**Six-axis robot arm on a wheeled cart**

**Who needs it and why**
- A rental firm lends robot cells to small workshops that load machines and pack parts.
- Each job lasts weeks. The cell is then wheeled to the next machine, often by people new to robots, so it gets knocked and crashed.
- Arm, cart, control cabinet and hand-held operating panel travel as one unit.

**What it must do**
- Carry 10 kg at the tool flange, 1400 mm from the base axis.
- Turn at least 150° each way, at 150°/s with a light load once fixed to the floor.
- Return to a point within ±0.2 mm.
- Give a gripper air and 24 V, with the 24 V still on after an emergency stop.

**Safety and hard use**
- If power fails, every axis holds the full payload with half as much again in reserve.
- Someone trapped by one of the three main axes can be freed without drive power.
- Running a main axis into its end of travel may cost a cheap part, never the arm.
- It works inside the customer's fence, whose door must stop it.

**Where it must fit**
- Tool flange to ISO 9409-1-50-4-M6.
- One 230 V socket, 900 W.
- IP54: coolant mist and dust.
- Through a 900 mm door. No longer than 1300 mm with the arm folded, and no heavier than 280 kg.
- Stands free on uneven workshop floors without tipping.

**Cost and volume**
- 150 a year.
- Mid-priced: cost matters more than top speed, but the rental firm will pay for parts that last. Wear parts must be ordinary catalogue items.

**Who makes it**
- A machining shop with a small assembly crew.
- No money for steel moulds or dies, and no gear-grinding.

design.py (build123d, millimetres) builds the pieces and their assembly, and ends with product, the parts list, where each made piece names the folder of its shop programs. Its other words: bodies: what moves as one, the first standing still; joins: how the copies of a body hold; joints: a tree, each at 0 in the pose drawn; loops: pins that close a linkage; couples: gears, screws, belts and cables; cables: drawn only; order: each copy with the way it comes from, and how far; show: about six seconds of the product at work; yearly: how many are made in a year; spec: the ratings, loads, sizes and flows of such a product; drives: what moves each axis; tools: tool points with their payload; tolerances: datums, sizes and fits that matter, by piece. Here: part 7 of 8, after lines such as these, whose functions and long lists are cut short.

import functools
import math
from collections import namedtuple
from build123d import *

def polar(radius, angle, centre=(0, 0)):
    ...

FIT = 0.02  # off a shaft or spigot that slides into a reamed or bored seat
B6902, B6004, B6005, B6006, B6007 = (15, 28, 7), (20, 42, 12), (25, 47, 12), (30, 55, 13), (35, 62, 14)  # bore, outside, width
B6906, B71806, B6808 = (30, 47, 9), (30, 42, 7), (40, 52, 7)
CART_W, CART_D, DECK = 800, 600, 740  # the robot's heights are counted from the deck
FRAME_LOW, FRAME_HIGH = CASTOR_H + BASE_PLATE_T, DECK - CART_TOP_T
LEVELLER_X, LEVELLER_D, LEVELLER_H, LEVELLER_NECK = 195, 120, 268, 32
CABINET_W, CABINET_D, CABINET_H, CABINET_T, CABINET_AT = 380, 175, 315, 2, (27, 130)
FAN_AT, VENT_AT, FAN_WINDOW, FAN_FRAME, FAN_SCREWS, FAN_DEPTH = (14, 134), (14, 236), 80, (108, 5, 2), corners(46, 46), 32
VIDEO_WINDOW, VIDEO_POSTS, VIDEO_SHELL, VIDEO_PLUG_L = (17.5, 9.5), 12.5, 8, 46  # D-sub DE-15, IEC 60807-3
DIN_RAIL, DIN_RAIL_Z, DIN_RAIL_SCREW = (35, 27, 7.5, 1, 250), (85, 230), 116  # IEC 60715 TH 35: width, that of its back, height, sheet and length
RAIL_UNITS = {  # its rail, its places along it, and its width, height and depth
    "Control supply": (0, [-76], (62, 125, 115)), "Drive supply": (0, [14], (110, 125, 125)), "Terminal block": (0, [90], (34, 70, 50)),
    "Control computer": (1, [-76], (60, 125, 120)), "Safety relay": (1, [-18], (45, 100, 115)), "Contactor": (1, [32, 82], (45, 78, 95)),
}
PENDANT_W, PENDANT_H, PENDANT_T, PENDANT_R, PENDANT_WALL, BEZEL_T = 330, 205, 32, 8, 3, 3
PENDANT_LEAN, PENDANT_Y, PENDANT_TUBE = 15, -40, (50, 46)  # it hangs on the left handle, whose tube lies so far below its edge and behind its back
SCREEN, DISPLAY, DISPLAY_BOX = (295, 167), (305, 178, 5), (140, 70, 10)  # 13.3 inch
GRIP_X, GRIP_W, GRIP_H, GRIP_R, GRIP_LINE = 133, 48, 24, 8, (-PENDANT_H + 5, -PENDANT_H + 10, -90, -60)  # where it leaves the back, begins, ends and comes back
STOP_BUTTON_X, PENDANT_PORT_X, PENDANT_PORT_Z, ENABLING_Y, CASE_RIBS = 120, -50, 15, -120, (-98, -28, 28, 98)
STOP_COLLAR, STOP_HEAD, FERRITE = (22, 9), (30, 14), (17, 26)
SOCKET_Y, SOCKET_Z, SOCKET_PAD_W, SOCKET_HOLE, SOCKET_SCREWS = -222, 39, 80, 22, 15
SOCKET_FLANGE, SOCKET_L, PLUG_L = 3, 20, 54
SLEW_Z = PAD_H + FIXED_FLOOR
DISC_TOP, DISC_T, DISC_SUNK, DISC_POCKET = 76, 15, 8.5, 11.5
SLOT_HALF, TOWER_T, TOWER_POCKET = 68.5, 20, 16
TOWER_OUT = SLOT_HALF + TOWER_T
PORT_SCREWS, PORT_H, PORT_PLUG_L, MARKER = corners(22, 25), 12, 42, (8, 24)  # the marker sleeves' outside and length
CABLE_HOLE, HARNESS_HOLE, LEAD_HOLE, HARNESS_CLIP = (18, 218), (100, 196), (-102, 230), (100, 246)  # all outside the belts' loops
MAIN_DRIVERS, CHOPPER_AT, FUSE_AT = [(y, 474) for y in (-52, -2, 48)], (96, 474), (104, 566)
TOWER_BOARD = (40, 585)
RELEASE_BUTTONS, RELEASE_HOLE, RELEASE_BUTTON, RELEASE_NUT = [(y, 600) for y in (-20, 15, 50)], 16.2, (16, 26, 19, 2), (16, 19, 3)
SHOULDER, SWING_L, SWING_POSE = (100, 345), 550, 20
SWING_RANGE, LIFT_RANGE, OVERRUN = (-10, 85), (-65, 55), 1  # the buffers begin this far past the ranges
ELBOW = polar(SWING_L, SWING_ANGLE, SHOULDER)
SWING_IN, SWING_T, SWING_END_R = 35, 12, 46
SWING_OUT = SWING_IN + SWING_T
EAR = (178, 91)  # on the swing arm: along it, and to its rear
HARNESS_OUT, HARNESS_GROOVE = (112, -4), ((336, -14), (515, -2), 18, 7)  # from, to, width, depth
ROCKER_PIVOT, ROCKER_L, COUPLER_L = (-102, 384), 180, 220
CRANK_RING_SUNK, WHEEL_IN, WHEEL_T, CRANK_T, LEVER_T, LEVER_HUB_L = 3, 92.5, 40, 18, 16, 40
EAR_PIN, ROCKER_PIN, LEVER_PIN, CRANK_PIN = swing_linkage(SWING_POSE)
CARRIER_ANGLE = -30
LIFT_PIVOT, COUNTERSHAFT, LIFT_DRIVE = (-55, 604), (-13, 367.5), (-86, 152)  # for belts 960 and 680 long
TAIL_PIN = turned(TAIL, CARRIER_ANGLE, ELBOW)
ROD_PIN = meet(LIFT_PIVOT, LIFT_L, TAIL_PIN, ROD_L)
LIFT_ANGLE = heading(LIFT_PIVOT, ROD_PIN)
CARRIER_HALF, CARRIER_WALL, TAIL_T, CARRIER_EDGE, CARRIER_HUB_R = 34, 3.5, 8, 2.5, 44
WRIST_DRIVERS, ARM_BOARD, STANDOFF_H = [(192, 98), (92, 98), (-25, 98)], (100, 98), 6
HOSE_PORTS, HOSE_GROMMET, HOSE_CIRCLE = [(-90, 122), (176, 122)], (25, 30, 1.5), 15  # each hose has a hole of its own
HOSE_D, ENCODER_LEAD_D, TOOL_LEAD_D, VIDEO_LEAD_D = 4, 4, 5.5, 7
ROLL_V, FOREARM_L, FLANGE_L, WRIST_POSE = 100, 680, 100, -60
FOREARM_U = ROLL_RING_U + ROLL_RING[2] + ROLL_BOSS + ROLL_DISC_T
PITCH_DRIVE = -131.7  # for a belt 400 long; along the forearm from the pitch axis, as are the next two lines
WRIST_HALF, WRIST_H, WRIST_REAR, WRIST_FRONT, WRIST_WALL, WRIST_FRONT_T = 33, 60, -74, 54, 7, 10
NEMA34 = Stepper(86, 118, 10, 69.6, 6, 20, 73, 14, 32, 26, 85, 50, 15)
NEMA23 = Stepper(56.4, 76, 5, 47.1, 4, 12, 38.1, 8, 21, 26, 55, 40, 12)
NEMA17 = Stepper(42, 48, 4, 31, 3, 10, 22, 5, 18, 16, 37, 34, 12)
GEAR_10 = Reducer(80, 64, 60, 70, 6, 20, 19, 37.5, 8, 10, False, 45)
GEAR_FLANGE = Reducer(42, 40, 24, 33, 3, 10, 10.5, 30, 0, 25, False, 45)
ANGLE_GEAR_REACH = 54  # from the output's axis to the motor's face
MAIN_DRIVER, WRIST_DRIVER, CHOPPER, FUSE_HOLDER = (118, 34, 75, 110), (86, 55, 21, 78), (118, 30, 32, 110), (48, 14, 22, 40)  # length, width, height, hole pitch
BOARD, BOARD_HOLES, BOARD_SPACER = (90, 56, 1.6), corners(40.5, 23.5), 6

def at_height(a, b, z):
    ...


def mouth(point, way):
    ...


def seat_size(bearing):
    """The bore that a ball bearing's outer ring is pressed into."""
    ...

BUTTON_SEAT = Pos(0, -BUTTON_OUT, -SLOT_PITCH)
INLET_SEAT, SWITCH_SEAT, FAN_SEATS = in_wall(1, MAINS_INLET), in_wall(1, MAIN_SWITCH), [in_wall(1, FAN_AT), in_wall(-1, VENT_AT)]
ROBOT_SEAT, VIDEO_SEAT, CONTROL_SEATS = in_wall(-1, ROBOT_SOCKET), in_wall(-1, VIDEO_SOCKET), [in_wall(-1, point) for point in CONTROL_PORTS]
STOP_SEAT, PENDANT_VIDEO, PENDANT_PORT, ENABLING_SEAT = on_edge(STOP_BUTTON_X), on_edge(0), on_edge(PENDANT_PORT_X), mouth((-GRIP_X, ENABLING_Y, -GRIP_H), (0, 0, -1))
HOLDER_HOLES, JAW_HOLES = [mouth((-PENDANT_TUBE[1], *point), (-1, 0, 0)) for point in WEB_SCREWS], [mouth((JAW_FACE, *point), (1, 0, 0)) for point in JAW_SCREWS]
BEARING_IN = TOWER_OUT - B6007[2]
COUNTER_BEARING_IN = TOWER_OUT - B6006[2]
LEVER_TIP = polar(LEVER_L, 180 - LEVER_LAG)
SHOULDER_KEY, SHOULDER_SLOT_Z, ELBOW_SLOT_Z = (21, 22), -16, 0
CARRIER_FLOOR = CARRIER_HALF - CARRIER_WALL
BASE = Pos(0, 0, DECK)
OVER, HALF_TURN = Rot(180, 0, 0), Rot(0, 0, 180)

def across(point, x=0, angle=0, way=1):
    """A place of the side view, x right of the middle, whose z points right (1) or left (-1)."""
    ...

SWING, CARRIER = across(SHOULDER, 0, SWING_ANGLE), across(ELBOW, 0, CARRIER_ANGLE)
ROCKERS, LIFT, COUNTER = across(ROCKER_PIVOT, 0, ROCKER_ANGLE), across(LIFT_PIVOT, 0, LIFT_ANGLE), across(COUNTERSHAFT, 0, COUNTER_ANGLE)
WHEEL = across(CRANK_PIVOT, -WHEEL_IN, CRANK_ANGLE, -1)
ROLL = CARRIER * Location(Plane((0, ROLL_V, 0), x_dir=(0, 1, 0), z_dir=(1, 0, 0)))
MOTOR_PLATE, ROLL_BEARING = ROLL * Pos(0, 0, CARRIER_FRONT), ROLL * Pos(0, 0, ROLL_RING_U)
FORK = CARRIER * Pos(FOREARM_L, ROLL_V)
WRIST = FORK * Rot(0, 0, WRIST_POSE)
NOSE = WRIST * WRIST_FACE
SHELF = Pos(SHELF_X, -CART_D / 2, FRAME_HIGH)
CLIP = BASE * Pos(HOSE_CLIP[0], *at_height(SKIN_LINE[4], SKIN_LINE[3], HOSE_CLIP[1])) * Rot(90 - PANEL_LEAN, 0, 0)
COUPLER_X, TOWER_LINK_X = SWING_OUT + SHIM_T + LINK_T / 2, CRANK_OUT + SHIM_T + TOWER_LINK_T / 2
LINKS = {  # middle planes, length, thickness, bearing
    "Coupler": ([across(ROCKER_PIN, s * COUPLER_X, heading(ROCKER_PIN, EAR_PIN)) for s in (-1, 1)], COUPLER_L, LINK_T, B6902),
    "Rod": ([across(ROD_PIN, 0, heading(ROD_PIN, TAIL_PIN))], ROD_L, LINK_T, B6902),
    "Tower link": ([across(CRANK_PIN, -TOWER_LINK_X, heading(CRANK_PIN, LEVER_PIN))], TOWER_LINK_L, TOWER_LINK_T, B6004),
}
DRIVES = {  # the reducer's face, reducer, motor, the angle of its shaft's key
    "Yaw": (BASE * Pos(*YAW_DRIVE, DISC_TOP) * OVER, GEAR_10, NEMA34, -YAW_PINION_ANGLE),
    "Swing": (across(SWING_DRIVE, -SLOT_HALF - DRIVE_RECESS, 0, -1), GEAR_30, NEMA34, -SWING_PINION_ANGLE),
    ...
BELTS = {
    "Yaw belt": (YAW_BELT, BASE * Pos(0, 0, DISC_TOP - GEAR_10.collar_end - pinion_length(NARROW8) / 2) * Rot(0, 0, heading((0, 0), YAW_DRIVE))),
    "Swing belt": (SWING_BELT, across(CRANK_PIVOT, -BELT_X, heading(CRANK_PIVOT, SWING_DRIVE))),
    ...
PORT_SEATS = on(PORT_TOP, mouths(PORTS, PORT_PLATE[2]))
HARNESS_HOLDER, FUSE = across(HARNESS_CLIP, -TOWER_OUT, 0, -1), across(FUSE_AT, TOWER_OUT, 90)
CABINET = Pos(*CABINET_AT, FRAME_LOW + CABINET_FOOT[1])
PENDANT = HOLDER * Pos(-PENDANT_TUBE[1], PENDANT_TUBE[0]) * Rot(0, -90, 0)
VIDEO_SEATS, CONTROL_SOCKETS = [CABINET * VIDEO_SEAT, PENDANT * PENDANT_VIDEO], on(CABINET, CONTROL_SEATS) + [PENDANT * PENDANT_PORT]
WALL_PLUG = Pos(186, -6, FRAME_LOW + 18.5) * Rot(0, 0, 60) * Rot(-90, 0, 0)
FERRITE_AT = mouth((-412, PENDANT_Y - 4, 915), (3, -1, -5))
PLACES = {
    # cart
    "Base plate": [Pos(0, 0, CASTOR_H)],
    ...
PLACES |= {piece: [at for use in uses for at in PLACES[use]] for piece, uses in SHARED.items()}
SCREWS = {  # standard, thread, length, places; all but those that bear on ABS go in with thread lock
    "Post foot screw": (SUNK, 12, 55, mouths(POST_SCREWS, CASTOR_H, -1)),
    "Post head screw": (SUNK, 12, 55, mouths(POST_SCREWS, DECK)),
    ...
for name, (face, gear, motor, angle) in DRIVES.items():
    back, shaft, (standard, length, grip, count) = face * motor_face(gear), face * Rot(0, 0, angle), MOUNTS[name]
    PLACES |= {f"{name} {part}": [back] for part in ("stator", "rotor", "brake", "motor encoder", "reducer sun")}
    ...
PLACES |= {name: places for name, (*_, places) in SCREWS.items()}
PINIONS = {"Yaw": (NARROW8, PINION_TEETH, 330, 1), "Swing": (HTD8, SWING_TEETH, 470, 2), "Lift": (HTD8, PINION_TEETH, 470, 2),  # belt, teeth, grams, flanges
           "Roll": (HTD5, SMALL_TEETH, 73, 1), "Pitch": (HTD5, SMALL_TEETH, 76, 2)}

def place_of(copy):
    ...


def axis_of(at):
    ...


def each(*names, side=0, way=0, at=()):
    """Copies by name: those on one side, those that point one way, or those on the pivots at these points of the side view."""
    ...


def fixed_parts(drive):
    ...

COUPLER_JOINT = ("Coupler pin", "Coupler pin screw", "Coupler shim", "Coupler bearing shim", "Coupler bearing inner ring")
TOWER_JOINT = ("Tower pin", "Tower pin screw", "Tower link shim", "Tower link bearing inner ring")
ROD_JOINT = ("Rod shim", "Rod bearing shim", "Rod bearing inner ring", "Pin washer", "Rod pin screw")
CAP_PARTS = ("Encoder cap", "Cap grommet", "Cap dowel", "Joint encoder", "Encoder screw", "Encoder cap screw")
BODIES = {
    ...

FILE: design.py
    "turret": each("Slewing ring inner", "Slewing hub", "Turret disc", "Disc screw", "Rating plate", "Stop lug", "Lug pad", "Stop lug screw", "Stop buffer", "Yaw plate", "Yaw plate washer", "Yaw plate screw", "Yaw jack screw",
                   "Roller bearing outer ring", "Rocker seal", "Retainer washer", "Retainer screw",
                   "Belt cam", "Belt cam screw", "Base beam", "Beam screw", "Beam dowel", "Cross tie", "Tie screw", "Left tower plate", "Right tower plate", "Tower screw",
                   "Chopper", "Fuse holder", "Fuse holder screw", "Harness clip", "Shell gasket", "Seam seal", "Floor seal", "Axle washer",
                   "Slot floor", "Floor screw", "Guard band", "Guard cheek", "Guard post", "Guard screw", "Floor block", "Floor block screw", "Main driver", "Main driver screw", "Brake board-1", "Board standoff", "Tower board screw",
                   "Shell post", "Rear panel", "Front panel", "Rear panel seal", "Front panel seal", "Cap seal", "Tower seal", "Panel screw", "Left tower cap", "Right tower cap", "Tower cap screw", "Left shell", "Right shell", "Shell washer", "Shell screw", "Shell seam screw",
                   "Port plate", "Port plate screw", "Port", "Port nut", "Port plug", "Hose clip", "Cable tie", "Encoder lead marker", "Tool lead marker",
                   "Release button", "Release button nut", "Tower bearing outer ring", "Countershaft bearing outer ring", "Crank ring outer", "Crank ring screw",
                   "Lift axle", "Lift axle screw", "Lift bearing inner ring", "Wheel spacer", "Axle sleeve", "Axle collar", "Yaw belt", "Swing belt", "Counter belt", "Lift belt")
    + each(*CAP_PARTS, at=[SHOULDER]) + fixed_parts("Yaw") + fixed_parts("Swing") + fixed_parts("Lift"),
    "swing arm": each("Swing core", "Left swing plate", "Right swing plate", "Swing screw", "Swing dowel", "Shoulder shaft", "Shoulder key", "Shoulder bush", "Shoulder spacer", "Shoulder nut", "Encoder magnet-1",
                      "Magnet holder-1", "Shoulder shim", "Elbow damper", "Damper screw", "Trim gasket", "Trim", "Trim screw", "Elbow bearing outer ring")
    + each("Tower bearing inner ring", at=[SHOULDER]) + each(*COUPLER_JOINT, at=[EAR_PIN]) + each(*CAP_PARTS, at=[ELBOW]),
    "rockers": each("Rocker", "Rocker washer", "Rocker buffer", "Rocker shaft", "Rocker key", "Rocker spacer", "Roller bearing inner ring", "Grease ring", "Lever", "Lever clamp screw", "Lever key", "Lever spacer", "End washer", "Rocker shaft screw")
    + each("Tower bearing inner ring", at=[ROCKER_PIVOT]) + each(*COUPLER_JOINT, at=[ROCKER_PIN]) + each(*TOWER_JOINT, at=[LEVER_PIN]),
    "left coupler": each("Coupler", "Coupler bearing outer ring", side=-1),
    "right coupler": each("Coupler", "Coupler bearing outer ring", side=1),
    "crank": each("Crank ring inner", "Crank wheel", "Stop pin", "Crank wheel screw", "Crank dowel", "Crank", "Crank screw") + each(*TOWER_JOINT, at=[CRANK_PIN]),
    "tower link": each("Tower link", "Tower link bearing outer ring"),
    "countershaft": each("Countershaft", "Countershaft key", "Countershaft pinion", "Countershaft spacer", "Countershaft shim", "Pulley spacer", "Countershaft pulley", "Countershaft washer", "Countershaft screw", "Countershaft bearing inner ring"),
    "lift crank": each("Lift wheel", "Lift bearing outer ring", "Left lift plate", "Right lift plate", "Lift plate screw", "Lift fork", "Lift fork screw", "Crank hood", "Hood screw", "Fork pin") + each(*ROD_JOINT, at=[ROD_PIN]),
    "rod": each("Rod", "Rod bearing outer ring"),
    "carrier arm": each("Left carrier half", "Right carrier half", "Carrier screw", "Carrier dowel", "Elbow axle", "Elbow spacer", "Elbow nut", "Elbow bearing inner ring", "Encoder magnet-2", "Tail pin", "Tail spacer",
                        "Tail washer", "Magnet holder-2", "Elbow bush", "Plate dowel", "Roll dowel", "Roll plug", "Roll cap", "Hatch gasket", "Hose grommet",
                        "Arm hatch", "Hatch screw", "Tool socket", "Tool socket nut", "Wrist driver", "Wrist driver screw", "Brake board-2", "Arm board screw", "Grommet", "Motor plate", "Motor plate screw", "Roll housing", "Roll housing screw", "Roll ring outer", "Roll ring screw",
                        "Roll seal", "Roll belt") + each(*ROD_JOINT, at=[TAIL_PIN]) + fixed_parts("Roll"),
    "forearm": each("Roll ring inner", "Roll pulley", "Roll pulley screw", "Roll flange", "Roll flange screw", "Forearm half", "Spigot screw", "Forearm screw", "Wrist cover", "Wrist cover screw",
                    "Cover gasket", "Zero plug", "Forearm dowel", "Pitch jack screw", "Pitch bearing outer ring", "Pitch belt") + fixed_parts("Pitch"),
    "wrist": each("Wrist body", "Pitch pulley", "Trunnion", "Trunnion shim", "Trunnion bush", "Trunnion screw", "Pitch bearing inner ring", "Wrist lid", "Lid seal", "Wrist lid screw", "Wrist nose", "Wrist nose screw", "Flange bearing outer ring", "Flange seal")
    + fixed_parts("Flange"),
    "flange": each("Tool flange", "Flange bearing inner ring", "Flange spacer", "Flange nut", "Locking bush", "Flange cap", "Flange reducer output"),
    **{f"{name.lower()} pinion": each(*(f"{name} {part}" for part in ("reducer output", "pinion", "pinion washer", "pinion screw"))) for name in DRIVES if name != "Flange"},
    **{f"{name.lower()} rotor": each(f"{name} rotor", f"{name} reducer sun") for name in DRIVES},
}


def hinge(name, carrier, body, at, travel=None, **words):
    return {"name": name, "type": "hinge", "on": carrier, "moves": body, "at": list(at.position), "axis": axis_of(at), **({"range": travel} if travel else {}), **words}


def from_pose(low, high, pose):
    return [low - pose, high - pose]


LIFT_POSE = CARRIER_ANGLE + SWING_POSE  # from square to the swing arm
DRIVE_BODIES = {"Yaw": "turret", "Swing": "turret", "Lift": "turret", "Roll": "carrier arm", "Pitch": "forearm", "Flange": "wrist"}
# Each range is the sum of what its axis does over the workspace. The controller couples axis 3 to axis 2 by this table, which keeps the lift crank
# 3 degrees from its guard, the rod 20 from its dead centres, and the wrist clear of the cart:
#   axis 2        -10    0   10   20   30   40   50   60   70   80   85
#   axis 3 from   -65  -65  -65  -65  -65  -50  -45  -39  -32  -24  -20
#   axis 3 to       8   26   43   54   55   55   55   55   55   55   55
# Axes 1 and 2 have buffered stops just past their ranges. Axis 3 has dampers just past its range, and where the lift crank would reach its guard first,
# the crank's plates meet the buffers on the rockers. With the swing arm more than 30 degrees forward, the table alone keeps the rod from its stretched dead centre.
JOINTS = [
    hinge("axis 1", "frame", "turret", BASE * Pos(0, 0, SLEW_Z), [-175, 175]),
    hinge("axis 2", "turret", "swing arm", SWING * OVER, from_pose(*SWING_RANGE, SWING_POSE)),
    hinge("axis 3", "swing arm", "carrier arm", CARRIER, from_pose(*LIFT_RANGE, LIFT_POSE)),
    hinge("axis 4", "carrier arm", "forearm", ROLL_BEARING, [-170, 170]),
    hinge("axis 5", "forearm", "wrist", FORK, from_pose(-115, 115, WRIST_POSE)),
    hinge("axis 6", "wrist", "flange", NOSE, [-300, 300]),
    hinge("rockers", "turret", "rockers", ROCKERS),
    hinge("left coupler", "rockers", "left coupler", PLACES["Coupler"][0]),
    hinge("right coupler", "rockers", "right coupler", PLACES["Coupler"][1]),
    hinge("crank", "turret", "crank", WHEEL),
    hinge("tower link", "crank", "tower link", PLACES["Tower link"][0]),
    hinge("lift crank", "turret", "lift crank", LIFT),
    hinge("rod", "lift crank", "rod", PLACES["Rod"][0]),
    hinge("countershaft", "turret", "countershaft", COUNTER),
    *(hinge(f"{name.lower()} pinion", body, f"{name.lower()} pinion", PLACES[f"{name} pinion"][0]) for name, body in DRIVE_BODIES.items() if name != "Flange"),
    *(hinge(f"{name.lower()} rotor", body, f"{name.lower()} rotor", PLACES[f"{name} rotor"][0]) for name, body in DRIVE_BODIES.items()),
]
LOOPS = [{"between": bodies, "at": list(across(point, x).position), "axis": [1, 0, 0]} for bodies, point, x in (
    (["left coupler", "swing arm"], EAR_PIN, -COUPLER_X), (["right coupler", "swing arm"], EAR_PIN, COUPLER_X), (["tower link", "rockers"], LEVER_PIN, -TOWER_LINK_X), (["rod", "carrier arm"], TAIL_PIN, 0))]
COUPLES = [
    *({"follows": follows, "drive": drive, "between": each(pinion, wheel), "belt": f"{belt} belt-1"} for follows, drive, pinion, wheel, belt in (
        ("yaw pinion", "axis 1", "Yaw pinion", "Fixed pulley", "Yaw"), ("swing pinion", "crank", "Swing pinion", "Crank wheel", "Swing"),
        ("countershaft", "lift crank", "Countershaft pinion", "Lift wheel", "Lift"), ("lift pinion", "countershaft", "Lift pinion", "Countershaft pulley", "Counter"),
        ("roll pinion", "axis 4", "Roll pinion", "Roll pulley", "Roll"), ("pitch pinion", "axis 5", "Pitch pinion", "Pitch pulley", "Pitch"))),
    *({"follows": f"{name.lower()} rotor", "drive": "axis 6" if name == "Flange" else f"{name.lower()} pinion", "ratio": gear.ratio,
       "between": each(f"{name} reducer sun", f"{name} reducer output"), "unit": True} for name, (_, gear, _, _) in DRIVES.items()),
]
SEATS = {"Tower bearing": ["Left tower plate", "Right tower plate", "Right tower plate"], "Roller bearing": ["Left tower plate"],
         "Countershaft bearing": ["Left tower plate", "Right tower plate"], "Lift bearing": ["Lift wheel"] * 2,
         "Elbow bearing": ["Left swing plate", "Right swing plate"], "Pitch bearing": ["Forearm half"], "Flange bearing": ["Wrist nose"] * 2,
         "Coupler bearing": ["Coupler-1"] * 4 + ["Coupler-2"] * 4, "Rod bearing": ["Rod"] * 4, "Tower link bearing": ["Tower link"] * 4}
HELD = {
    "press": {"Shoulder key": "Shoulder shaft", "Crank dowel": "Crank wheel", "Stop pin": "Crank wheel", "Swing dowel": "Swing core", "Carrier dowel": "Left carrier half", "Plate dowel": "Left carrier half",
              "Cap dowel-1": "Right tower plate", "Cap dowel-2": "Right tower plate", "Cap dowel-3": "Right swing plate", "Cap dowel-4": "Right swing plate", "Roll dowel": "Roll housing", "Forearm dowel": "Forearm half",
              "Tail spacer-1": "Left carrier half", "Tail spacer-2": "Right carrier half", "Rocker seal": "Left tower plate", "Roll seal": "Roll housing", "Roll plug": "Roll housing", "Roll cap": "Roll housing", "Flange seal": "Wrist nose", "Locking bush": "Tool flange", "Flange cap": "Tool flange", "Sight cap": "Foot",
              "Shoulder bush": "Shoulder shaft", "Elbow bush": "Elbow axle", "Trunnion bush": "Trunnion", "Zero plug-1": "Forearm half-1", "Zero plug-2": "Forearm half-2",
              "Grommet": "Right carrier half", "Hose grommet": "Right carrier half", "Rocker buffer-1": "Rocker-1", "Rocker buffer-2": "Rocker-2",
              "Clinch nut": "Cabinet tray", "Pendant insert": "Pendant case"},
    "glue": {"Foot seal": "Foot", "Rear panel seal": "Rear panel", "Front panel seal": "Front panel", "Cap seal-1": "Left tower cap", "Cap seal-2": "Right tower cap", "Floor seal": "Slot floor", "Seam seal": "Left shell",
             "Tower seal-1": "Left tower plate", "Tower seal-2": "Right tower plate",
             "Shell gasket": "Turret disc", "Rating plate": "Turret disc", "Level holder": "Cart top", "Hose clip": "Rear panel", "Harness clip": "Left tower plate",
             "Lug pad": "Stop lug", "Stop buffer": "Left tower plate", "Lid seal": "Wrist body", "Cover gasket-1": "Forearm half-1", "Cover gasket-2": "Forearm half-2",
             "Cabinet foot": "Cabinet cover", "Warning label": "Cabinet cover", "Display": "Pendant bezel"},
    "clamp": {"Lever": "Rocker shaft", "Holder block": "Handle-1", "Holder jaw": "Handle-1", **{name: f"DIN rail-{rail + 1}" for name, (rail, *_) in RAIL_UNITS.items()}},
    "rests": {"Cabinet foot": "Base plate", "Wall plug": "Base plate", "Pendant case": "Pendant holder"},
    "tie": {"Cable tie": "Hose clip"},
    "weld": {"Guard cheek": "Guard band", **{f"Guard post-{k + 1}": f"Guard cheek-{k // 2 + 1}" for k in range(4)}},
}
JOINS = [
    *([ring, housing, "press"] for name, housings in SEATS.items() for ring, housing in zip(each(f"{name} outer ring"), each(*housings))),
    *([copy, holder, "glue"] for copy, holder in zip(each("Magnet holder", "Encoder magnet"), each("Shoulder shaft", "Elbow axle", "Magnet holder"))),
    *([copy, each(holder)[0], join] for join, holders in HELD.items() for name, holder in holders.items() for copy in each(name)),
    *([f"{name} pinion-1", f"{name} reducer output-1", "press"] for name in PINIONS),
    *([grommet, cap, "press"] for grommet, cap in zip(each("Cap grommet"), each("Encoder cap"))),
    ["Locking bush-1", "Flange reducer output-1", "press"],
    # Plugs are pushed in, and locked by their levers, coupling nuts or thumbscrews
    *([plug, socket, "press"] for plug, socket in zip(each("Foot plug", "Robot plug", "Port plug", "Control plug", "Video plug", "Inlet plug"), each(
        "Foot socket", "Robot socket", "Port", "Control socket-1", "Control socket-2", "Control socket-4", "Video socket", "Mains inlet"))),
]

# ---------------------------------------------------------------- order of assembly

LEFT, RIGHT, REAR, BELOW, ABOVE = [-1, 0, 0], [1, 0, 0], [0, -1, 0], [0, 0, -1], [0, 0, 1]
ARM_WAY, NOSE_WAY, PENDANT_UP = axis_of(ROLL), axis_of(NOSE), axis_of(PENDANT * STOP_SEAT)
BELTED = {"Swing": ("Swing belt", 80), "Lift": ("Counter belt", 120), "Pitch": ("Pitch belt", 90)}  # and how far from the pinion the loop is wide enough for its flanges


def back(way):
    return [-c for c in way]


def put(*names, come=None, travel=None, **choice):
    """The steps that bring copies in, from the way that is given or along their own z."""
    steps = {}
    for copy in each(*names, **choice):
        screw = SCREWS.get(copy.rsplit("-", 1)[0])
        steps.setdefault((*(come or axis_of(place_of(copy))), travel or (screw[2] + 10 if screw else 30)), []).append(copy)
    return [{"put": copies, "from": list(way), "travel": far} for (*way, far), copies in steps.items()]


def one_by_one(*names, **words):
    return [step for name in names for step in put(name, **words)]


def fit(name, come, travel):
    return [{"put": [f"@{name}"], "from": come, "travel": travel}]


def group(name, first, *steps):
    return [{"group": name, "steps": [{"put": first}, *(step for more in steps for step in more)]}]


def bearings(name, travel=30, **choice):
    return put(f"{name} inner ring", f"{name} outer ring", travel=travel, **choice)


def link(name, label, side=0):
    return group(label, each(name, side=side), bearings(f"{name} bearing", side=side, way=-1), put(f"{name} bearing shim", side=side), bearings(f"{name} bearing", side=side, way=1))


def gearmotor(name):
    motor = [f"{name} {part}" for part in ("stator", "rotor", "brake", "motor encoder")]
    return group(f"{name} gearmotor", each(f"{name} reducer housing", f"{name} reducer output", f"{name} reducer sun"),
                 put(*motor, come=back(axis_of(PLACES[motor[0]][0])), travel=50), put(f"{name} motor screw"))


def through_loop(name, belt, shift):
    """A pinion with two flanges passes through the wide end of its belt's loop, and then the two are drawn together."""
    plane = Plane(BELTS[belt][1])
    return [{"put": each(name), "path": [list(plane.x_dir * shift), list(plane.z_dir * 50)]}]


def drive_on(name, travel=80):
    """A pinion with two flanges goes onto its shaft with its belt; the wheel, which has no flange, slides into the loop later."""
    steps = fit(f"{name} gearmotor", back(axis_of(DRIVES[name][0])), travel) + one_by_one(*(part for part in (f"{name} reducer washer", f"{name} reducer screw") if part in PLACES))
    if name == "Flange":
        return steps
    pinion = fit(f"belted {name} pinion", axis_of(DRIVES[name][0]), 45) if name in BELTED else put(f"{name} pinion", travel=45)
    return steps + pinion + one_by_one(f"{name} pinion washer", f"{name} pinion screw", travel=45)


def linkage(side, label):
    inside, outside = (RIGHT, LEFT) if side < 0 else (LEFT, RIGHT)
    return link("Coupler", f"{label} coupler", side) + group(f"{label} plate", each(f"{label} swing plate"), bearings("Elbow bearing", side=side)) + group(
        f"{label} linkage", [f"@{label} coupler"], put("Coupler pin", side=side), put("Coupler shim", come=inside, side=side),
        put("Rocker-1" if side < 0 else "Rocker-2", come=inside), put("Rocker buffer", come=inside, side=side), fit(f"{label} plate", inside, 30), put("Coupler pin screw", side=side))


def slide_nuts(name, travel=160):
    """Slot nuts slide in from the nearer end of their groove."""
    ways = {copy: Plane(place_of(copy)).x_dir for copy in each(name)}
    return [step for copy, way in ways.items() for step in put(copy, come=[round(c) for c in way * math.copysign(1, way.dot(place_of(copy).position))], travel=travel)]


def encoder_cap(name, point):
    return group(name, each("Encoder cap", at=[point]), put("Cap grommet", at=[point]), put("Joint encoder", come=LEFT, at=[point]), put("Encoder screw", at=[point]))


ORDER = [
    *group("deck", each("Cart top"), put("Top rail", "Side rail-3", "Side rail-4", come=BELOW), slide_nuts("Spare slot nut", 260), slide_nuts("Top slot nut"), put("Top rail screw")),
    *group("cart", each("Base plate"), put("Low rail", "Side rail-1", "Side rail-2", come=ABOVE), slide_nuts("Low slot nut"), put("Low rail screw"),
           put("Post", come=ABOVE, travel=100), put("Post foot screw"), put("Post slot nut", come=ABOVE, travel=500), fit("deck", ABOVE, 120), put("Post head screw"),
           put("Castor fork", "Castor wheel", come=BELOW), put("Strut-1", "Strut-2", come=LEFT), put("Strut-3", "Strut-4", come=RIGHT), put("Strut screw"),
           put("Outrigger spacer", come=BELOW, travel=50), put("Outrigger", come=BELOW, travel=60), put("Outrigger screw"), put("Angle bracket"), put("Bracket screw-1", "Bracket screw-2"),
           put("Bracket slot nut", come=BELOW), put("Bracket screw-3", "Bracket screw-4"),
           put(*(c for c in each("Levelling nut") if axis_of(place_of(c)) == BELOW)), put("Levelling foot base", "Levelling foot stud", come=BELOW, travel=200),
           put(*(c for c in each("Levelling nut") if axis_of(place_of(c)) == ABOVE), travel=100), put("Handle-2", "Handle cap-3", "Handle cap-4", come=ABOVE), put("Handle screw-3", "Handle screw-4", travel=60),
           put("Button shelf", come=REAR), put("Shelf screw"), put("Start button", "Start button cap", travel=45), put("Start button nut", travel=45), put("Level holder", "Level vial")),
    {"put": ["@cart"]},
    *one_by_one("Foot", "Foot washer", "Foot bolt", "Foot socket", "Socket screw", "Foot seal", "Shield standoff", "Cable shield", "Shield screw", "Stop bar", "Stop bar screw", "Fixed pulley", travel=60),
    *put("Slewing ring inner", "Slewing ring outer", travel=50), *put("Slewing ring screw"), *put("Slewing hub"), *put("Yaw belt", travel=60),
    *(step for name in DRIVES for step in gearmotor(name)),
    *(step for name, (belt, shift) in BELTED.items() for step in group(f"belted {name} pinion", each(f"{name} pinion"), through_loop(belt, belt, shift))),
    *group("right tower", each("Right tower plate"), bearings("Tower bearing", side=1), one_by_one("Retainer washer", "Retainer screw"), put("Cross tie", come=LEFT), put("Tie screw", side=1)),
    *group("yaw drive", each("Yaw plate"), drive_on("Yaw")),
    *group("stop lug", each("Stop lug"), put("Lug pad")),
    *group("turret floor", each("Turret disc"), fit("stop lug", BELOW, 30), one_by_one("Stop lug screw", "Base beam", "Beam screw", "Beam dowel"), fit("right tower", RIGHT, 30), put("Tower screw", side=1)),
    *fit("turret floor", ABOVE, 80), *put("Disc screw"), *fit("yaw drive", ABOVE, 80), *one_by_one("Yaw jack screw", "Yaw plate washer", "Yaw plate screw", "Sight cap"),
    *drive_on("Lift"), *one_by_one("Belt cam-2", "Belt cam screw-2"), *group("floor", each("Slot floor"), put("Floor seal-1", come=LEFT), put("Floor seal-2", come=RIGHT)), *fit("floor", LEFT, 150),
    *one_by_one("Floor screw", "Floor block", "Floor block screw"),
    *group("core", each("Shoulder shaft"), put("Shoulder key", "Magnet holder-1"), put("Encoder magnet-1"), put("Swing core", come=LEFT, travel=140), put("Swing dowel", "Elbow damper"), put("Damper screw", travel=50)),
    *group("rocker shaft", each("Rocker shaft"), put("Rocker washer", travel=170), put("Rocker key")),
    *linkage(1, "Right"), *linkage(-1, "Left"),
    *group("right pack", ["@Right linkage"], fit("core", LEFT, 80), put("Swing screw", side=1), fit("rocker shaft", LEFT, 80), put("Shoulder spacer", "Rocker spacer", side=1, travel=60),
           put("Shoulder shim", side=1), put("Cap dowel", at=[ELBOW])),
    *fit("right pack", LEFT, 200),
    *group("guard", each("Guard band"), put("Guard cheek-1", come=LEFT), put("Guard cheek-2", come=RIGHT), put("Guard post")),
    *group("lift crank", each("Lift wheel"), bearings("Lift bearing", side=-1), put("Wheel spacer", travel=50), bearings("Lift bearing", side=1),
           put("Lift belt", travel=60), through_loop("Countershaft pinion", "Lift belt", -30), fit("guard", REAR, 250),
           put("Left lift plate", come=LEFT), put("Right lift plate", come=RIGHT), put("Lift plate screw"), put("Lift fork", come=[0, *polar(1, LIFT_ANGLE)], travel=80), put("Lift fork screw"),
           put("Crank hood", come=[0, *polar(1, LIFT_ANGLE)], travel=300), put("Hood screw"),
           put("Axle sleeve", side=1), put("Lift axle", travel=150), put("Axle sleeve", side=-1, travel=60), put("Axle collar")),
    *fit("lift crank", LEFT, 200), *put("Guard screw", side=1),
    *group("countershaft", each("Countershaft"), put("Countershaft key-1"), one_by_one("Countershaft shim", "Countershaft spacer", side=1, travel=130), bearings("Countershaft bearing", 70, side=1)),
    *fit("countershaft", RIGHT, 200), *one_by_one("Countershaft shim", "Countershaft spacer", side=-1, travel=80),
    *(step for k in (1, 2) for step in group(f"tail spacer {k}", [f"Tail spacer-{k}"], put(f"Tail washer-{k}"))),
    *group("right carrier half", each("Right carrier half"), fit("tail spacer 2", LEFT, 30), one_by_one("Grommet", "Hose grommet", "Tool socket", "Tool socket nut", travel=20)),
    *group("carrier", each("Left carrier half"), fit("tail spacer 1", RIGHT, 30), put("Carrier dowel", "Plate dowel"), fit("right carrier half", RIGHT, 30), put("Carrier screw", travel=50)),
    *group("elbow axle", each("Elbow axle"), put("Elbow bush", "Magnet holder-2"), put("Encoder magnet-2")),
    *group("left pack", ["@Left linkage"], fit("elbow axle", LEFT, 120), put("Elbow spacer-1", come=RIGHT, travel=110), fit("carrier", RIGHT, 110), put("Elbow spacer-2")),
    *fit("left pack", LEFT, 200), *put("Swing screw", side=-1), *put("Elbow nut"),
    *put("Trim gasket", come=LEFT), *put("Trim", come=LEFT), *put("Trim screw"), *put("Shoulder spacer", "Rocker spacer", side=-1, travel=130), *put("Shoulder shim", side=-1, travel=110),
    *group("left tower", each("Left tower plate"), bearings("Tower bearing", side=-1), bearings("Roller bearing"), put("Rocker seal"), bearings("Countershaft bearing", side=-1), drive_on("Swing"),
           one_by_one("Belt cam-1", "Belt cam screw-1", "Stop buffer", "Harness clip"), put("Crank ring inner", "Crank ring outer"), put("Crank ring screw")),
    *fit("left tower", LEFT, 370), *put("Tower screw", "Tie screw", "Guard screw", side=-1), *one_by_one("Axle washer", "Lift axle screw"), *put("Shoulder nut", travel=15), *put("Shoulder bush", travel=15),
    *group("crank wheel", each("Crank wheel"), put("Stop pin", "Crank dowel")),
    *one_by_one("Grease ring", "Lever spacer", travel=90), *put("Lever key", travel=15), *fit("crank wheel", LEFT, 45), *put("Crank wheel screw", travel=45),
    *link("Tower link", "tower link"),
    *group("first four-bar", ["@tower link"], put("Tower pin", travel=45), put("Tower link side shim", come=RIGHT), put("Crank", "Lever", come=RIGHT), put("Tower pin screw")),
    *fit("first four-bar", LEFT, 60), *put("Crank screw"), *one_by_one("End washer", "Rocker shaft screw", "Lever clamp screw"),
    *put("Pulley spacer", travel=45), *put("Countershaft key-2", travel=12), *put("Countershaft pulley", travel=45), *one_by_one("Countershaft washer", "Countershaft screw"),
    *link("Rod", "rod"), *fit("rod", [0, *polar(1, LIFT_ANGLE)], 100), *put("Rod shim", come=[0, *polar(1, LIFT_ANGLE)], travel=60),
    *put("Fork pin", "Tail pin", travel=80), *one_by_one("Pin washer", "Rod pin screw"),
    *encoder_cap("shoulder encoder", SHOULDER), *encoder_cap("elbow encoder", ELBOW),
    *put("Cap dowel", at=[SHOULDER]), *fit("shoulder encoder", RIGHT, 30), *fit("elbow encoder", RIGHT, 30), *put("Encoder cap screw"),
    *group("roll drive", each("Motor plate"), drive_on("Roll")), *fit("roll drive", ARM_WAY, 200), *put("Motor plate screw"),
    *group("roll joint", each("Roll housing"), put("Roll ring inner", "Roll ring outer"), one_by_one("Roll ring screw", "Roll seal", "Roll flange"), put("Roll flange screw", travel=50),
           put("Roll pulley", come=back(ARM_WAY), travel=60), put("Roll pulley screw", travel=50), put("Roll belt", come=back(ARM_WAY))),
    *fit("roll joint", ARM_WAY, 50), *put("Roll dowel"), *put("Roll housing screw", side=-1), *put("Roll housing screw", side=1), *put("Roll plug", "Roll cap"),
    *group("nose", each("Wrist nose"), put("Flange bearing inner ring-1", "Flange bearing outer ring-1"), put("Flange spacer"), put("Flange bearing inner ring-2", "Flange bearing outer ring-2"),
           put("Flange seal"), put("Tool flange", travel=50), put("Flange nut")),
    *group("wrist", each("Wrist body"), drive_on("Flange", 140), fit("nose", NOSE_WAY, 40), [{"put": [screw], "path": [[15 * c for c in NOSE_WAY], [math.copysign(30, place_of(screw).position.X), 0, 0]]} for screw in each("Wrist nose screw")],
           one_by_one("Locking bush", "Flange cap", travel=50), one_by_one("Lid seal", "Wrist lid", come=axis_of(WRIST * mouth((0, 0, 0), (-1, 1, 0))), travel=70), put("Wrist lid screw")),
    *(step for k in (1, 2) for step in group(f"forearm half {k}", [f"Forearm half-{k}"], put(f"Pitch bearing inner ring-{k}", f"Pitch bearing outer ring-{k}"), put(f"Pitch jack screw-{k}"))),
    *group("trunnion", each("Trunnion"), put("Trunnion shim", come=LEFT)),
    *group("forearm", ["@forearm half 1"], put("Forearm dowel"), drive_on("Pitch"), fit("wrist", RIGHT, 80), put("Pitch pulley"), fit("forearm half 2", RIGHT, 50), put("Forearm screw"),
           fit("trunnion", RIGHT, 30), put("Trunnion screw", travel=50), put("Trunnion bush", travel=40), one_by_one("Zero plug", "Cover gasket", "Wrist cover", travel=40), put("Wrist cover screw", travel=40)),
    *fit("forearm", ARM_WAY, 40), *put("Spigot screw"),
    *put("Brake board-2", travel=80), *put("Arm board screw", travel=80),
    *group("hatch", each("Arm hatch"), one_by_one("Wrist driver", "Wrist driver screw")), *put("Hatch gasket", come=LEFT), *fit("hatch", LEFT, 60), *put("Hatch screw"),
    *one_by_one("Main driver", "Chopper", "Main driver screw", "Fuse holder", "Fuse holder screw", "Board standoff", "Brake board-1", "Tower board screw", "Shell post"),
    *put("Rear panel", come=REAR, travel=100), {"put": each("Front panel"), "path": [[0, 10, -10], [0, 140, 0], [0, 0, -140], [0, 750, 0]]}, *put("Panel screw", "Tower seal"),
    *group("right cap", each("Right tower cap"), one_by_one("Port plate", "Port plate screw", "Port", "Port nut", travel=20)),
    *fit("right cap", ABOVE, 60), *put("Left tower cap", travel=60), *put("Tower cap screw"),
    *put("Rear panel seal", come=REAR), *put("Front panel seal", come=[0, 1, 0]), *put("Cap seal", come=ABOVE),
    *put("Shell gasket-1", come=LEFT, travel=240), *put("Shell gasket-2", come=RIGHT, travel=240),
    *group("right shell", each("Right shell"), one_by_one("Release button", "Release button nut")),
    *put("Left shell", come=LEFT, travel=240), *put("Seam seal", come=RIGHT, travel=240), *fit("right shell", RIGHT, 240), *put("Rating plate"), *put("Shell washer"), *put("Shell screw", "Shell seam screw"),
    *put("Hose clip", "Port plug", "Foot plug"), *put("Encoder lead marker", "Tool lead marker"), {"put": each("Cable tie"), "in_place": "tied"},
    *(step for k in (0, 1) for step in group(f"rail {k + 1}", [f"DIN rail-{k + 1}"], *(
        put(copy, come=RIGHT, travel=DIN_RAIL[4]) for name, (rail, *_) in RAIL_UNITS.items() if rail == k for copy in each(name)))),
    *group("cabinet cover", each("Cabinet cover"), put("Cabinet foot", come=BELOW), put("Warning label")),
    *group("cabinet", each("Cabinet tray"), put("Clinch nut"), one_by_one("Filter fan", "Exit filter", "Mains inlet", "Robot socket", "Main switch", travel=60), put("Filter screw", "Inlet screw"),
           one_by_one("Filter nut", "Inlet nut", "Main switch nut", travel=55), put(*each("Control socket")[:3]), put(*each("Control socket nut")[:3]), put("Video socket-1", come=RIGHT), put("Video post-1", "Video post-2"),
           fit("rail 1", REAR, 200), fit("rail 2", REAR, 200), put("DIN rail screw"), put("DIN rail nut"), fit("cabinet cover", REAR, 200), put("Cover screw"),
           put("Robot plug", "Control plug-1", "Control plug-2", "Video plug-1", "Inlet plug")),
    *({"put": copies, "path": [[0, 0, LEVELLER_H + 10 - FRAME_LOW], [0, -CART_D, 0]]} for copies in (["@cabinet"], each("Wall plug"))),
    *group("holder", each("Holder block"), put("Pendant holder", come=axis_of(PENDANT)), put(*each("Holder screw")[:len(HOLDER_HOLES)])),
    *group("left handle", each("Handle-1", "Handle cap-1", "Handle cap-2"), fit("holder", axis_of(PENDANT), 60), put("Holder jaw", come=back(axis_of(PENDANT))), put(*each("Holder screw")[len(HOLDER_HOLES):])),
    *fit("left handle", ABOVE, 160), *put("Handle screw-1", "Handle screw-2", travel=60),
    *group("screen", each("Pendant bezel"), put("Display", come=back(axis_of(PENDANT)))),
    *group("pendant", each("Pendant case"), put("Pendant insert"), put("Emergency stop", "Emergency stop head", travel=45), put("Enabling switch", "Control socket-4", travel=45),
           put("Pendant switch nut", "Control socket nut-4", travel=35), put("Video socket-2", come=back(axis_of(VIDEO_SEATS[1]))), put("Video post-3", "Video post-4"),
           fit("screen", axis_of(PENDANT), 40), put("Bezel screw")),
    *fit("pendant", PENDANT_UP, PENDANT_H), *put("Control plug-3", "Video plug-2"), *put("Ferrite"),
]

# ---------------------------------------------------------------- tolerances


def seats(*bores):
    """Bores (centre, z, diameter), placed within 0.1: H7 for shafts and pins, and JS6 on the undersize seats of bearings."""
    return {"general": "ISO 2768-mK", "features": [{"at": [*centre, z], "d": d, "size": "JS6" if d % 1 else "H7", "position": 0.1, "ra": 1.6} for centre, z, d in bores]}


TOLERANCES = {
    **{f"{label} tower plate": seats(*((at, side * (TOWER_T - 4), seat_size(b)) for at, b in ((SHOULDER, B6007), (ROCKER_PIVOT, B6007), (COUNTERSHAFT, B6006)))) for label, side in (("Left", -1), ("Right", 1))},
    **{f"{label} swing plate": seats(((0, 0), side * 6, B6007[0]), ((SWING_L, 0), side * 8, seat_size(B6906)), (EAR, side * 8, B6902[0])) for label, side in (("Left", -1), ("Right", 1))},
    **{name: seats(*(((x, 0), s * (thickness / 2 - 3), seat_size(bearing)) for x in (0, length) for s in (-1, 1))) for name, (_, length, thickness, bearing) in LINKS.items()},
    "Rocker": seats(((0, 0), SWING_IN, B6007[0]), ((ROCKER_L, 0), SWING_OUT - 4, B6902[0])),
    "Lever": seats(((0, 0), -LEVER_T, B6007[0]), (LEVER_TIP, 4 - LEVER_T, B6004[0])),
    "Countershaft": {"general": "ISO 2768-mK", "features": [{"at": [0, 0, -COUNTER_BEARING_IN], "d": B6006[0] - FIT, "size": "h7", "ra": 0.8}]},
    "Rocker shaft": {"general": "ISO 2768-mK", "features": [{"at": [0, 0, s * BEARING_IN], "d": B6007[0] - FIT, "size": "h7", "ra": 0.8} for s in (-1, 1)]},
    # These dowel holes are left 0.2 under, and reamed through the outer piece into the inner one; the programs ream each piece to size
    "together": [["Left carrier half", "Right carrier half"], ["Swing core", "Left swing plate"], ["Swing core", "Right swing plate"], ["Crank wheel", "Crank"],
                 ["Left carrier half", "Motor plate"], ["Motor plate", "Roll housing"]],
}

# ---------------------------------------------------------------- cables


def via(body, frame, *points):
    return [(body, (frame * Pos(*point)).position) for point in points]


def cable(diameter, *runs, finish="black rubber"):
    points = [point for run in runs for point in run]
    ways = [(b[1] - a[1]).normalized() for a, b in zip(points, points[1:])]
    return {"d": diameter, "finish": finish, "through": [[body, list(at), list((a + b).normalized())] for (body, at), a, b in zip(points, ways[:1] + ways, ways + ways[-1:])]}


def in_turret(*points):
    return via("turret", BASE, *points)


def in_carrier(*points):
    return via("carrier arm", CARRIER, *points)


DRIVER_TOP, PCB_TOP = TOWER_OUT + MAIN_DRIVER[2], TOWER_OUT + BOARD_SPACER + BOARD[2]
ARM_DRIVER_TOP, ARM_PCB_TOP = WRIST_DRIVER[2] - CARRIER_FLOOR, CARRIER_FLOOR - STANDOFF_H - BOARD[2]


def driver_plug(k, along):
    """From the plug of a main driver, out into the right tower."""
    y, z = MAIN_DRIVERS[k]
    return in_turret((DRIVER_TOP, y + 10, z + along), (DRIVER_TOP + 6, y + 10, z + along))


def board_plug(along, up):
    return in_turret(*((PCB_TOP + out, TOWER_BOARD[0] + along, TOWER_BOARD[1] + up) for out in (0, 16)))


def arm_driver_plug(k, along):
    u, v = WRIST_DRIVERS[k]
    return in_carrier((u + along, v - 21, ARM_DRIVER_TOP), (u + along, v - 21, ARM_DRIVER_TOP + 3))


def arm_board_plug(along, down):
    return in_carrier(*((ARM_BOARD[0] + along, ARM_BOARD[1] - down, ARM_PCB_TOP - out) for out in (0, 5)))


def on_cart(*points):
    return via("frame", Pos(), *points)


def out_of(place, *heights):
    """Along the axis of a plug or socket that stands still."""
    return via("frame", place, *((0, 0, z) for z in heights))


def terminal(copy, along, row):
    """From a unit's upper (1) or lower (-1) row of terminals, out to the room behind the cabinet's cover."""
    _, height, depth = RAIL_UNITS[copy.rsplit("-", 1)[0]][2]
    return via("frame", place_of(copy), *((along, row * (height / 2 - 7), z) for z in (depth - 12, WIRING_DEEP)))


def from_wall(seat, deep, lane=0):
    """From a socket in a side wall of the cabinet to the same room."""
    x, _, z = seat.position
    return via("frame", CABINET * seat, (0, lane, -deep), (0, lane, -deep - 6)) + via("frame", CABINET, (math.copysign(CABINET_W / 2 - 68, x), CABINET_D / 2 - WIRING_DEEP - 10, z + 2 * lane))


def wire(diameter, start, end, **finish):
    x, _, z = (start[-1][1] + end[-1][1]) / 2
    return cable(diameter, start, on_cart((x, CABINET_AT[1] + CABINET_D / 2 - WIRING_DEEP - 22, z)), end[::-1], **finish)


def in_pendant(*points):
    return via("frame", PENDANT, *points)


def out_of_port(k):
    return via("turret", PORT_SEATS[k], *((0, 0, PORT_H + PORT_PLUG_L + along) for along in (0, MARKER[1] - 4, MARKER[1] + 2)))


def up_from_foot(k):
    """Lane k of six: from the socket down behind the shield and under it, up the slewing bore and through the right tower plate."""
    x, (y, z) = 3.5 * (k - 2.5), polar(4, 60 * k, (CABLE_HOLE[0] + 7, CABLE_HOLE[1]))
    return (via("frame", BASE, (0.8 * x, SOCKET_Y + 6, SOCKET_Z + 3), (x, -207.5, 38.5), (x, -204, 30), (x, -203.8, 21), (x, -200, 13), (x, -191, 10.5), (x, -150, 11), (x, -60, 11), (x, -34, 14))
            + in_turret((-20 + x, 20, 68), (-24 + x, 52, 98), (-10 + x, 72, 160), (30, y + 12, z - 6), (62, y, z), (100, y, z), (150, y + 2, z + 32)))


def to_left_tower(hole, start, lane):
    """From the right tower, under the slot's floor, to a hole in the left tower plate; start and lane are the places in the two holes."""
    (a, b), (c, d) = ((centre[0] + y, centre[1] + z) for centre, (y, z) in ((CABLE_HOLE, start), (hole, lane)))
    return in_turret((112, a, b), (60, a, b), (-56, c, d), (-80, c, d))


def up_the_arm(s):
    """From the left tower plate through its clip and the shoulder shaft, under the trim, and through the elbow axle."""
    (start, end, _, depth), (u, v), lane = HARNESS_GROOVE, HARNESS_OUT, 2.6 * s
    groove, y = depth / 2 - SWING_OUT, SHOULDER[0] + lane
    return (in_turret((-93, y, HARNESS_HOLE[1] + 7)) + via("turret", HARNESS_HOLDER, (lane, 20, 9), (lane, -16, 9)) + in_turret((-118, y, 296), (-128, y, 328), (-110, y, SHOULDER[1]))
            + via("swing arm", SWING, (lane, 0, -42), (18, 0, SHOULDER_SLOT_Z + lane), (60, 0, SHOULDER_SLOT_Z + lane), (u - 22, v + lane, -30), (u + 22, v + lane, -52), (200, -12 + lane, -55),
                  (start[0] - 12, start[1] + lane, -52), *((a, at_height(start[::-1], end[::-1], a)[0] + lane, groove) for a in (354, 385, 425, 465, 500)), (end[0] + 5, lane, -50), (SWING_L - 14, lane, -56))
            + in_carrier((lane, -2, -40), (lane / 2, 0, -20), (0, 16, lane), (0, 36, lane)))


def into_forearm(v, x):
    """Nothing holds the cores between these points, which lie on the roll axis."""
    return in_carrier((172, ROLL_V + v, x), (184, ROLL_V + v, x)) + via("forearm", CARRIER, (FOREARM_U - 4, ROLL_V + v, x), (FOREARM_U + 6, ROLL_V + v, x))


def into_wrist(s):
    """Along the pitch drive, under the right cover on one side of its bosses, and through the trunnion."""
    lane = 3 * s
    return (into_forearm(lane, 6) + via("forearm", FORK, (-311, lane, 13), (-304, lane, 24), (-290, lane, 29), (PITCH_DRIVE - 30, lane, 29), (PITCH_DRIVE, lane, 40), (PITCH_DRIVE + 19, 12 * s, 56), (-40, 14 * s, 66), (-8, 4 * s, 62))
            + via("wrist", WRIST, (0, lane, 34)))


def hose(k, bulge):
    """An air hose, from its free end for the tool: through the carrier arm, round the lift crank, through the holder and down into the cart."""
    (rear, front), lane = (polar(HOSE_CIRCLE / 2, 60 * k, port) for port in HOSE_PORTS), 4.2 * (k - 2.5)
    return (in_carrier((*front, CARRIER_HALF + 14), (*front, CARRIER_HALF - 8), (140, 131, 4 + lane), (60, 131, 4 + lane), (-50, 131, 4 + lane), (*rear, CARRIER_HALF - 8), (*rear, CARRIER_HALF + 8))
            + in_turret((50 + 0.45 * bulge, 160, 1000), (40 + bulge, -140, 880 - 0.2 * bulge), (20 + 0.3 * bulge, -410, 805 - lane), (-58 + lane, -400, 748), (-116 + lane, -230, 672))
            + via("turret", CLIP, (lane, 20, 8), (lane, -20, 8)) + in_turret((-135 + 1.2 * lane, -166, 370))
            + via("frame", BASE, (-104 + 2.5 * lane, -245, 150), (-82 + 3.6 * lane, -312, 0), (-62 + 3.6 * lane, -312, -165), (-25 + 4 * lane, -225, -390))
            + on_cart((50 + 5 * lane, -160, 215), (60 + 5 * lane, -100 + 2 * lane, FRAME_LOW + 16), (-20, -60 + 3 * lane, FRAME_LOW + 4), (-120, -80 + 4 * lane, FRAME_LOW + 3)))


YAW_BRAKE_Z = DISC_TOP + GEAR_10.length + NEMA34.length
WIRING_DEEP = 132  # from the cabinet's far wall
SPARE_COIL = [(*polar(76 - 4 * k / 6, 180 + 60 * k, (-228, -115)), FRAME_LOW + 10 + 1.8 * k) for k in range(14)]
PITCH_MOTOR_END = PITCH_DRIVE - ANGLE_GEAR_REACH - NEMA23.length
FLANGE_BRAKE_W = WRIST_FRONT - WRIST_FRONT_T - GEAR_FLANGE.length - NEMA17.length - NEMA17.brake / 2
CHOPPER_PLUG = in_turret(*((TOWER_OUT + CHOPPER[2] + out, CHOPPER_AT[0] + 8, CHOPPER_AT[1] + 30) for out in (0, 6)))
FUSE_IN, FUSE_OUT = (via("turret", FUSE, *((along, 0, FUSE_HOLDER[2] + out) for out in (0, 6))) for along in (10, -10))
# 230 V, 4.5 A, fused at 6.3 A in the inlet, on 1.5 mm2 cores: inlet > main switch > terminals > the 48 V and the 24 V supply. Earth runs from the inlet to its terminal,
# and from there to both supplies, the rails, the tray and the robot socket; the cabinet's coat is masked under the rails and under the cover's screws.
# 24 V, 10 A, in three branches from the terminals. Fused at 6.3 A: the robot's two 24 V rails. Fused at 4 A: computer (1.5 A), fan (0.15 A) and safety relay with the contactors' coils (0.6 A).
# Fused at 1 A: all 24 V that leaves by the control sockets, for the pendant (0.5 A) and the start button.
# The pendant's control lead carries its 24 V, USB for the touch screen, and two channels each of the emergency stop and the enabling switch.
# These channels and those of the fence's door go to the safety relay, which makes a stop of category 1: it tells the computer, the drivers ramp down, and then the two
# contactors, in series, cut the 48 V and the brakes' 24 V. A second 24 V rail stays on, for the tool and the release buttons.
# Only a power failure closes the brakes on moving axes; they slip at 5 N m, which asks 5.5 kN of the belts at most.
# The links and the lift belt run in the open, so the robot works inside a fence, whose door is plugged into the cabinet's third control socket.
# The start button on the cart has a lead of its own to a 24 V input of the computer.
# 48 V, 12.5 A, fused at 16 A in the cabinet, on two pins a pole and 2.5 mm2 cores: foot socket > the three main drivers (9.5 A a phase) > the chopper, which holds the rail at 56 V when the axes feed back.
# From the last main driver, fused at 6.3 A, on 0.75 mm2 cores: harness > the three wrist drivers (3, 3 and 1.7 A). The CAN pair and the bonding wire run beside the 48 V from driver to driver.
# The socket's twelve pins: 48 V (2), 0 V of all rails (2), the two 24 V rails, CAN (2), and the tool's outputs and inputs (4).
# Switched 24 V, 2.6 A, fused at 4 A on the board, on 0.5 mm2 cores: foot socket > tower board (brakes of axes 1 to 3, 0.5 A each) > harness > arm board (brakes of axes 4 to 6, 0.4, 0.4 and 0.3 A); each driver releases its own brake.
# Unswitched 24 V, fused at 2 A on the tower board > release button > brake > the button's second pole > 0 V: while it is held, one of axes 1 to 3 is moved by hand, with no drive power and the arm supported.
# If the mains have failed, the release battery does the same on those two pins of the foot socket, once the cabinet's plug is pulled off it.
# 5 V, 0.5 A, from the tower board: the joint encoders of axes 2 and 3, whose signals it passes on to their drivers. Each motor's encoder shares the motor's cable to its driver.
# The tool's socket has the unswitched 24 V, so that a gripper holds through a stop, fused at 1 A on the tower board, and two switched outputs and two inputs of the cabinet; they run outside from a port on the right tower. The arm board's spare sockets stay empty.
# What passes a joint inside the robot is fine-stranded ETFE cores that lie loose in a braid, and so bend rather than twist; their crimp contacts come out of the plugs.
# The two outer leads bow to the rear, so that they are long enough for the swing arm lying flat.
CABLES = [
    cable(9, out_of(PLACES["Foot plug"][0], PLUG_L, PLUG_L + 10), via("frame", BASE, (-26, -345, 0), (-93, -350, -52), (-205, -355, -62), (-295, -355, -60), (-352, -345, -30)),
          on_cart((-380, -318, 760), (-383, -272, 812), (-358, -215, 869), (-335, -162, 928), (-353, -130, 966), (-403, -118, 942), (-438, -114, 860), (-452, -114, 790), (-484, -120, 630), (-503, -130, 490),
                  (-510, -150, 335), (-593, -150, 264), (-709, -140, 292), (-750, -110, 388), (-724, -70, 460), (-642, -45, 455), (-520, -35, 365), (-390, -35, 280), (-310, -50, 250), (-296, -76, 200),
                  *SPARE_COIL, (-210, -185, 192), (-190, -90, 196), (-280, -10, 200), (-300, 50, 212)), out_of(PLACES["Robot plug"][0], PLUG_L + 16, PLUG_L), finish="dark grey rubber"),
    cable(VIDEO_LEAD_D, out_of(PLACES["Video plug"][1], VIDEO_PLUG_L, VIDEO_PLUG_L + 6), on_cart((-434, PENDANT_Y, 932)), out_of(FERRITE_AT, -6, FERRITE[1] / 2, FERRITE[1] + 6),
          on_cart((-382, -62, 844), (-388, -106, 780), (-424, -122, 705), (-500, -60, 540), (-568, -40, 382), (-566, -30, 294), (-490, -15, 245), (-390, 10, 290), (-300, 70, 320)),
          out_of(PLACES["Video plug"][0], VIDEO_PLUG_L + 16, VIDEO_PLUG_L), finish="dark grey rubber"),
    cable(6, out_of(PLACES["Control plug"][2], PORT_PLUG_L, PORT_PLUG_L + 6), on_cart((-438, 26, 934), (-428, 44, 910), (-444, 46, 830), (-456, 40, 760), (-478, 20, 600), (-500, -20, 440), (-548, -120, 370),
          (-560, -190, 290), (-505, -200, 232), (-420, -185, 255), (-330, -130, 275), (-280, 20, 260), (-285, 105, 268)), out_of(PLACES["Control plug"][0], PORT_PLUG_L + 16, PORT_PLUG_L)),
    cable(4, via("frame", SHELF * BUTTON_SEAT, (0, 0, -34), (0, 0, -46), (6, 60, -110), (20, 210, -240), (0, 400, -330), (-5, 520, -385)), out_of(PLACES["Control plug"][1], PORT_PLUG_L + 16, PORT_PLUG_L)),

    cable(7, out_of(PLACES["Inlet plug"][0], PLUG_L, PLUG_L + 8), on_cart((312, 78, 240), (352, 45, 242), (372, -50, 241), (345, -140, 246), (300, -180, 232), (250, -200, 176), (190, -205, 161), (100, -205, 160), (-60, -200, 160),
          (-135, -140, 168), (-135, -40, 168), (-70, 15, 160), (20, 28, 160), (95, 32, 166)), out_of(WALL_PLUG, PLUG_L + 10, PLUG_L)),
    wire(6, from_wall(INLET_SEAT, 40, 4), from_wall(SWITCH_SEAT, 48, -5)),
    wire(3, from_wall(INLET_SEAT, 40, -4), terminal("Terminal block-1", 12, -1), finish="#9db82a rubber"),
    wire(6, from_wall(SWITCH_SEAT, 48, 5), terminal("Terminal block-1", 12, 1)),
    *(wire(6, terminal("Terminal block-1", along, -1), terminal(supply, 0, -1)) for supply, along in (("Drive supply-1", 2), ("Control supply-1", -8))),
    *(wire(diameter, terminal(*start), terminal(*end)) for diameter, start, end in (
        (6, ("Drive supply-1", 0, 1), ("Terminal block-1", 4, 1)), (4, ("Control supply-1", 18, 1), ("Terminal block-1", -4, 1)), (7, ("Terminal block-1", -12, 1), ("Contactor-2", 0, -1)),
        (7, ("Contactor-2", -8, 1), ("Contactor-1", -8, 1)), (4, ("Contactor-2", 12, -1), ("Safety relay-1", 12, -1)), (4, ("Safety relay-1", 14, 1), ("Contactor-1", 12, 1)),
        (4, ("Safety relay-1", 4, 1), ("Contactor-2", 12, 1)), (4, ("Safety relay-1", -12, 1), ("Control computer-1", 0, 1)))),
    wire(7, terminal("Contactor-1", 0, -1), from_wall(ROBOT_SEAT, 6, -4)),
    wire(3, from_wall(FAN_SEATS[0] * Pos(-FAN_WINDOW / 2 + 4, FAN_WINDOW / 2 - 4), FAN_DEPTH), terminal("Contactor-2", -12, -1)),
    *(wire(4, from_wall(seat, deep, lane), terminal(unit, along, -1)) for seat, deep, lane, unit, along in (
        (ROBOT_SEAT, 6, 5, "Control computer-1", 22), (VIDEO_SEAT, CABINET_T + 10, 0, "Control computer-1", -20), (CONTROL_SEATS[0], 12, 2, "Control computer-1", -6),
        (CONTROL_SEATS[0], 12, -2, "Safety relay-1", -14), (CONTROL_SEATS[1], 12, 0, "Control computer-1", 8), (CONTROL_SEATS[2], 12, 0, "Safety relay-1", -2))),
    cable(4, out_of(PENDANT * PENDANT_VIDEO, -PENDANT_WALL - 10, -PENDANT_WALL - 16), in_pendant((0, (DISPLAY_BOX[1] - PENDANT_H) / 2, 19))),
    *(cable(2.5, via("frame", PENDANT * PENDANT_PORT, (lane, 0, -12), (lane, 0, -20)), in_pendant(*run)) for lane, run in (
        (0, [(PENDANT_PORT_X, (DISPLAY_BOX[1] - PENDANT_H) / 2, 19)]),
        (3, [(-30, -42, 18), (60, -50, 18), (STOP_BUTTON_X - 10, -50, 16), (STOP_BUTTON_X, -40, PENDANT_PORT_Z), (STOP_BUTTON_X, -32, PENDANT_PORT_Z)]),
        (-3, [(-80, -50, 16), (-GRIP_X + 8, ENABLING_Y + 16, 16), (-GRIP_X, ENABLING_Y, 10), (-GRIP_X, ENABLING_Y, RELEASE_BUTTON[1] - GRIP_H)]))),
    *(cable(3, up_from_foot(k), in_turret((164 + 4 * k, -10, 320), (176 + 4 * k, -38, 390), (176 + k, -42, 420 + 4 * k)), driver_plug(0, -44 + 4 * k)[::-1]) for k in range(4)),  # 48 V, 0 V, bonding, CAN
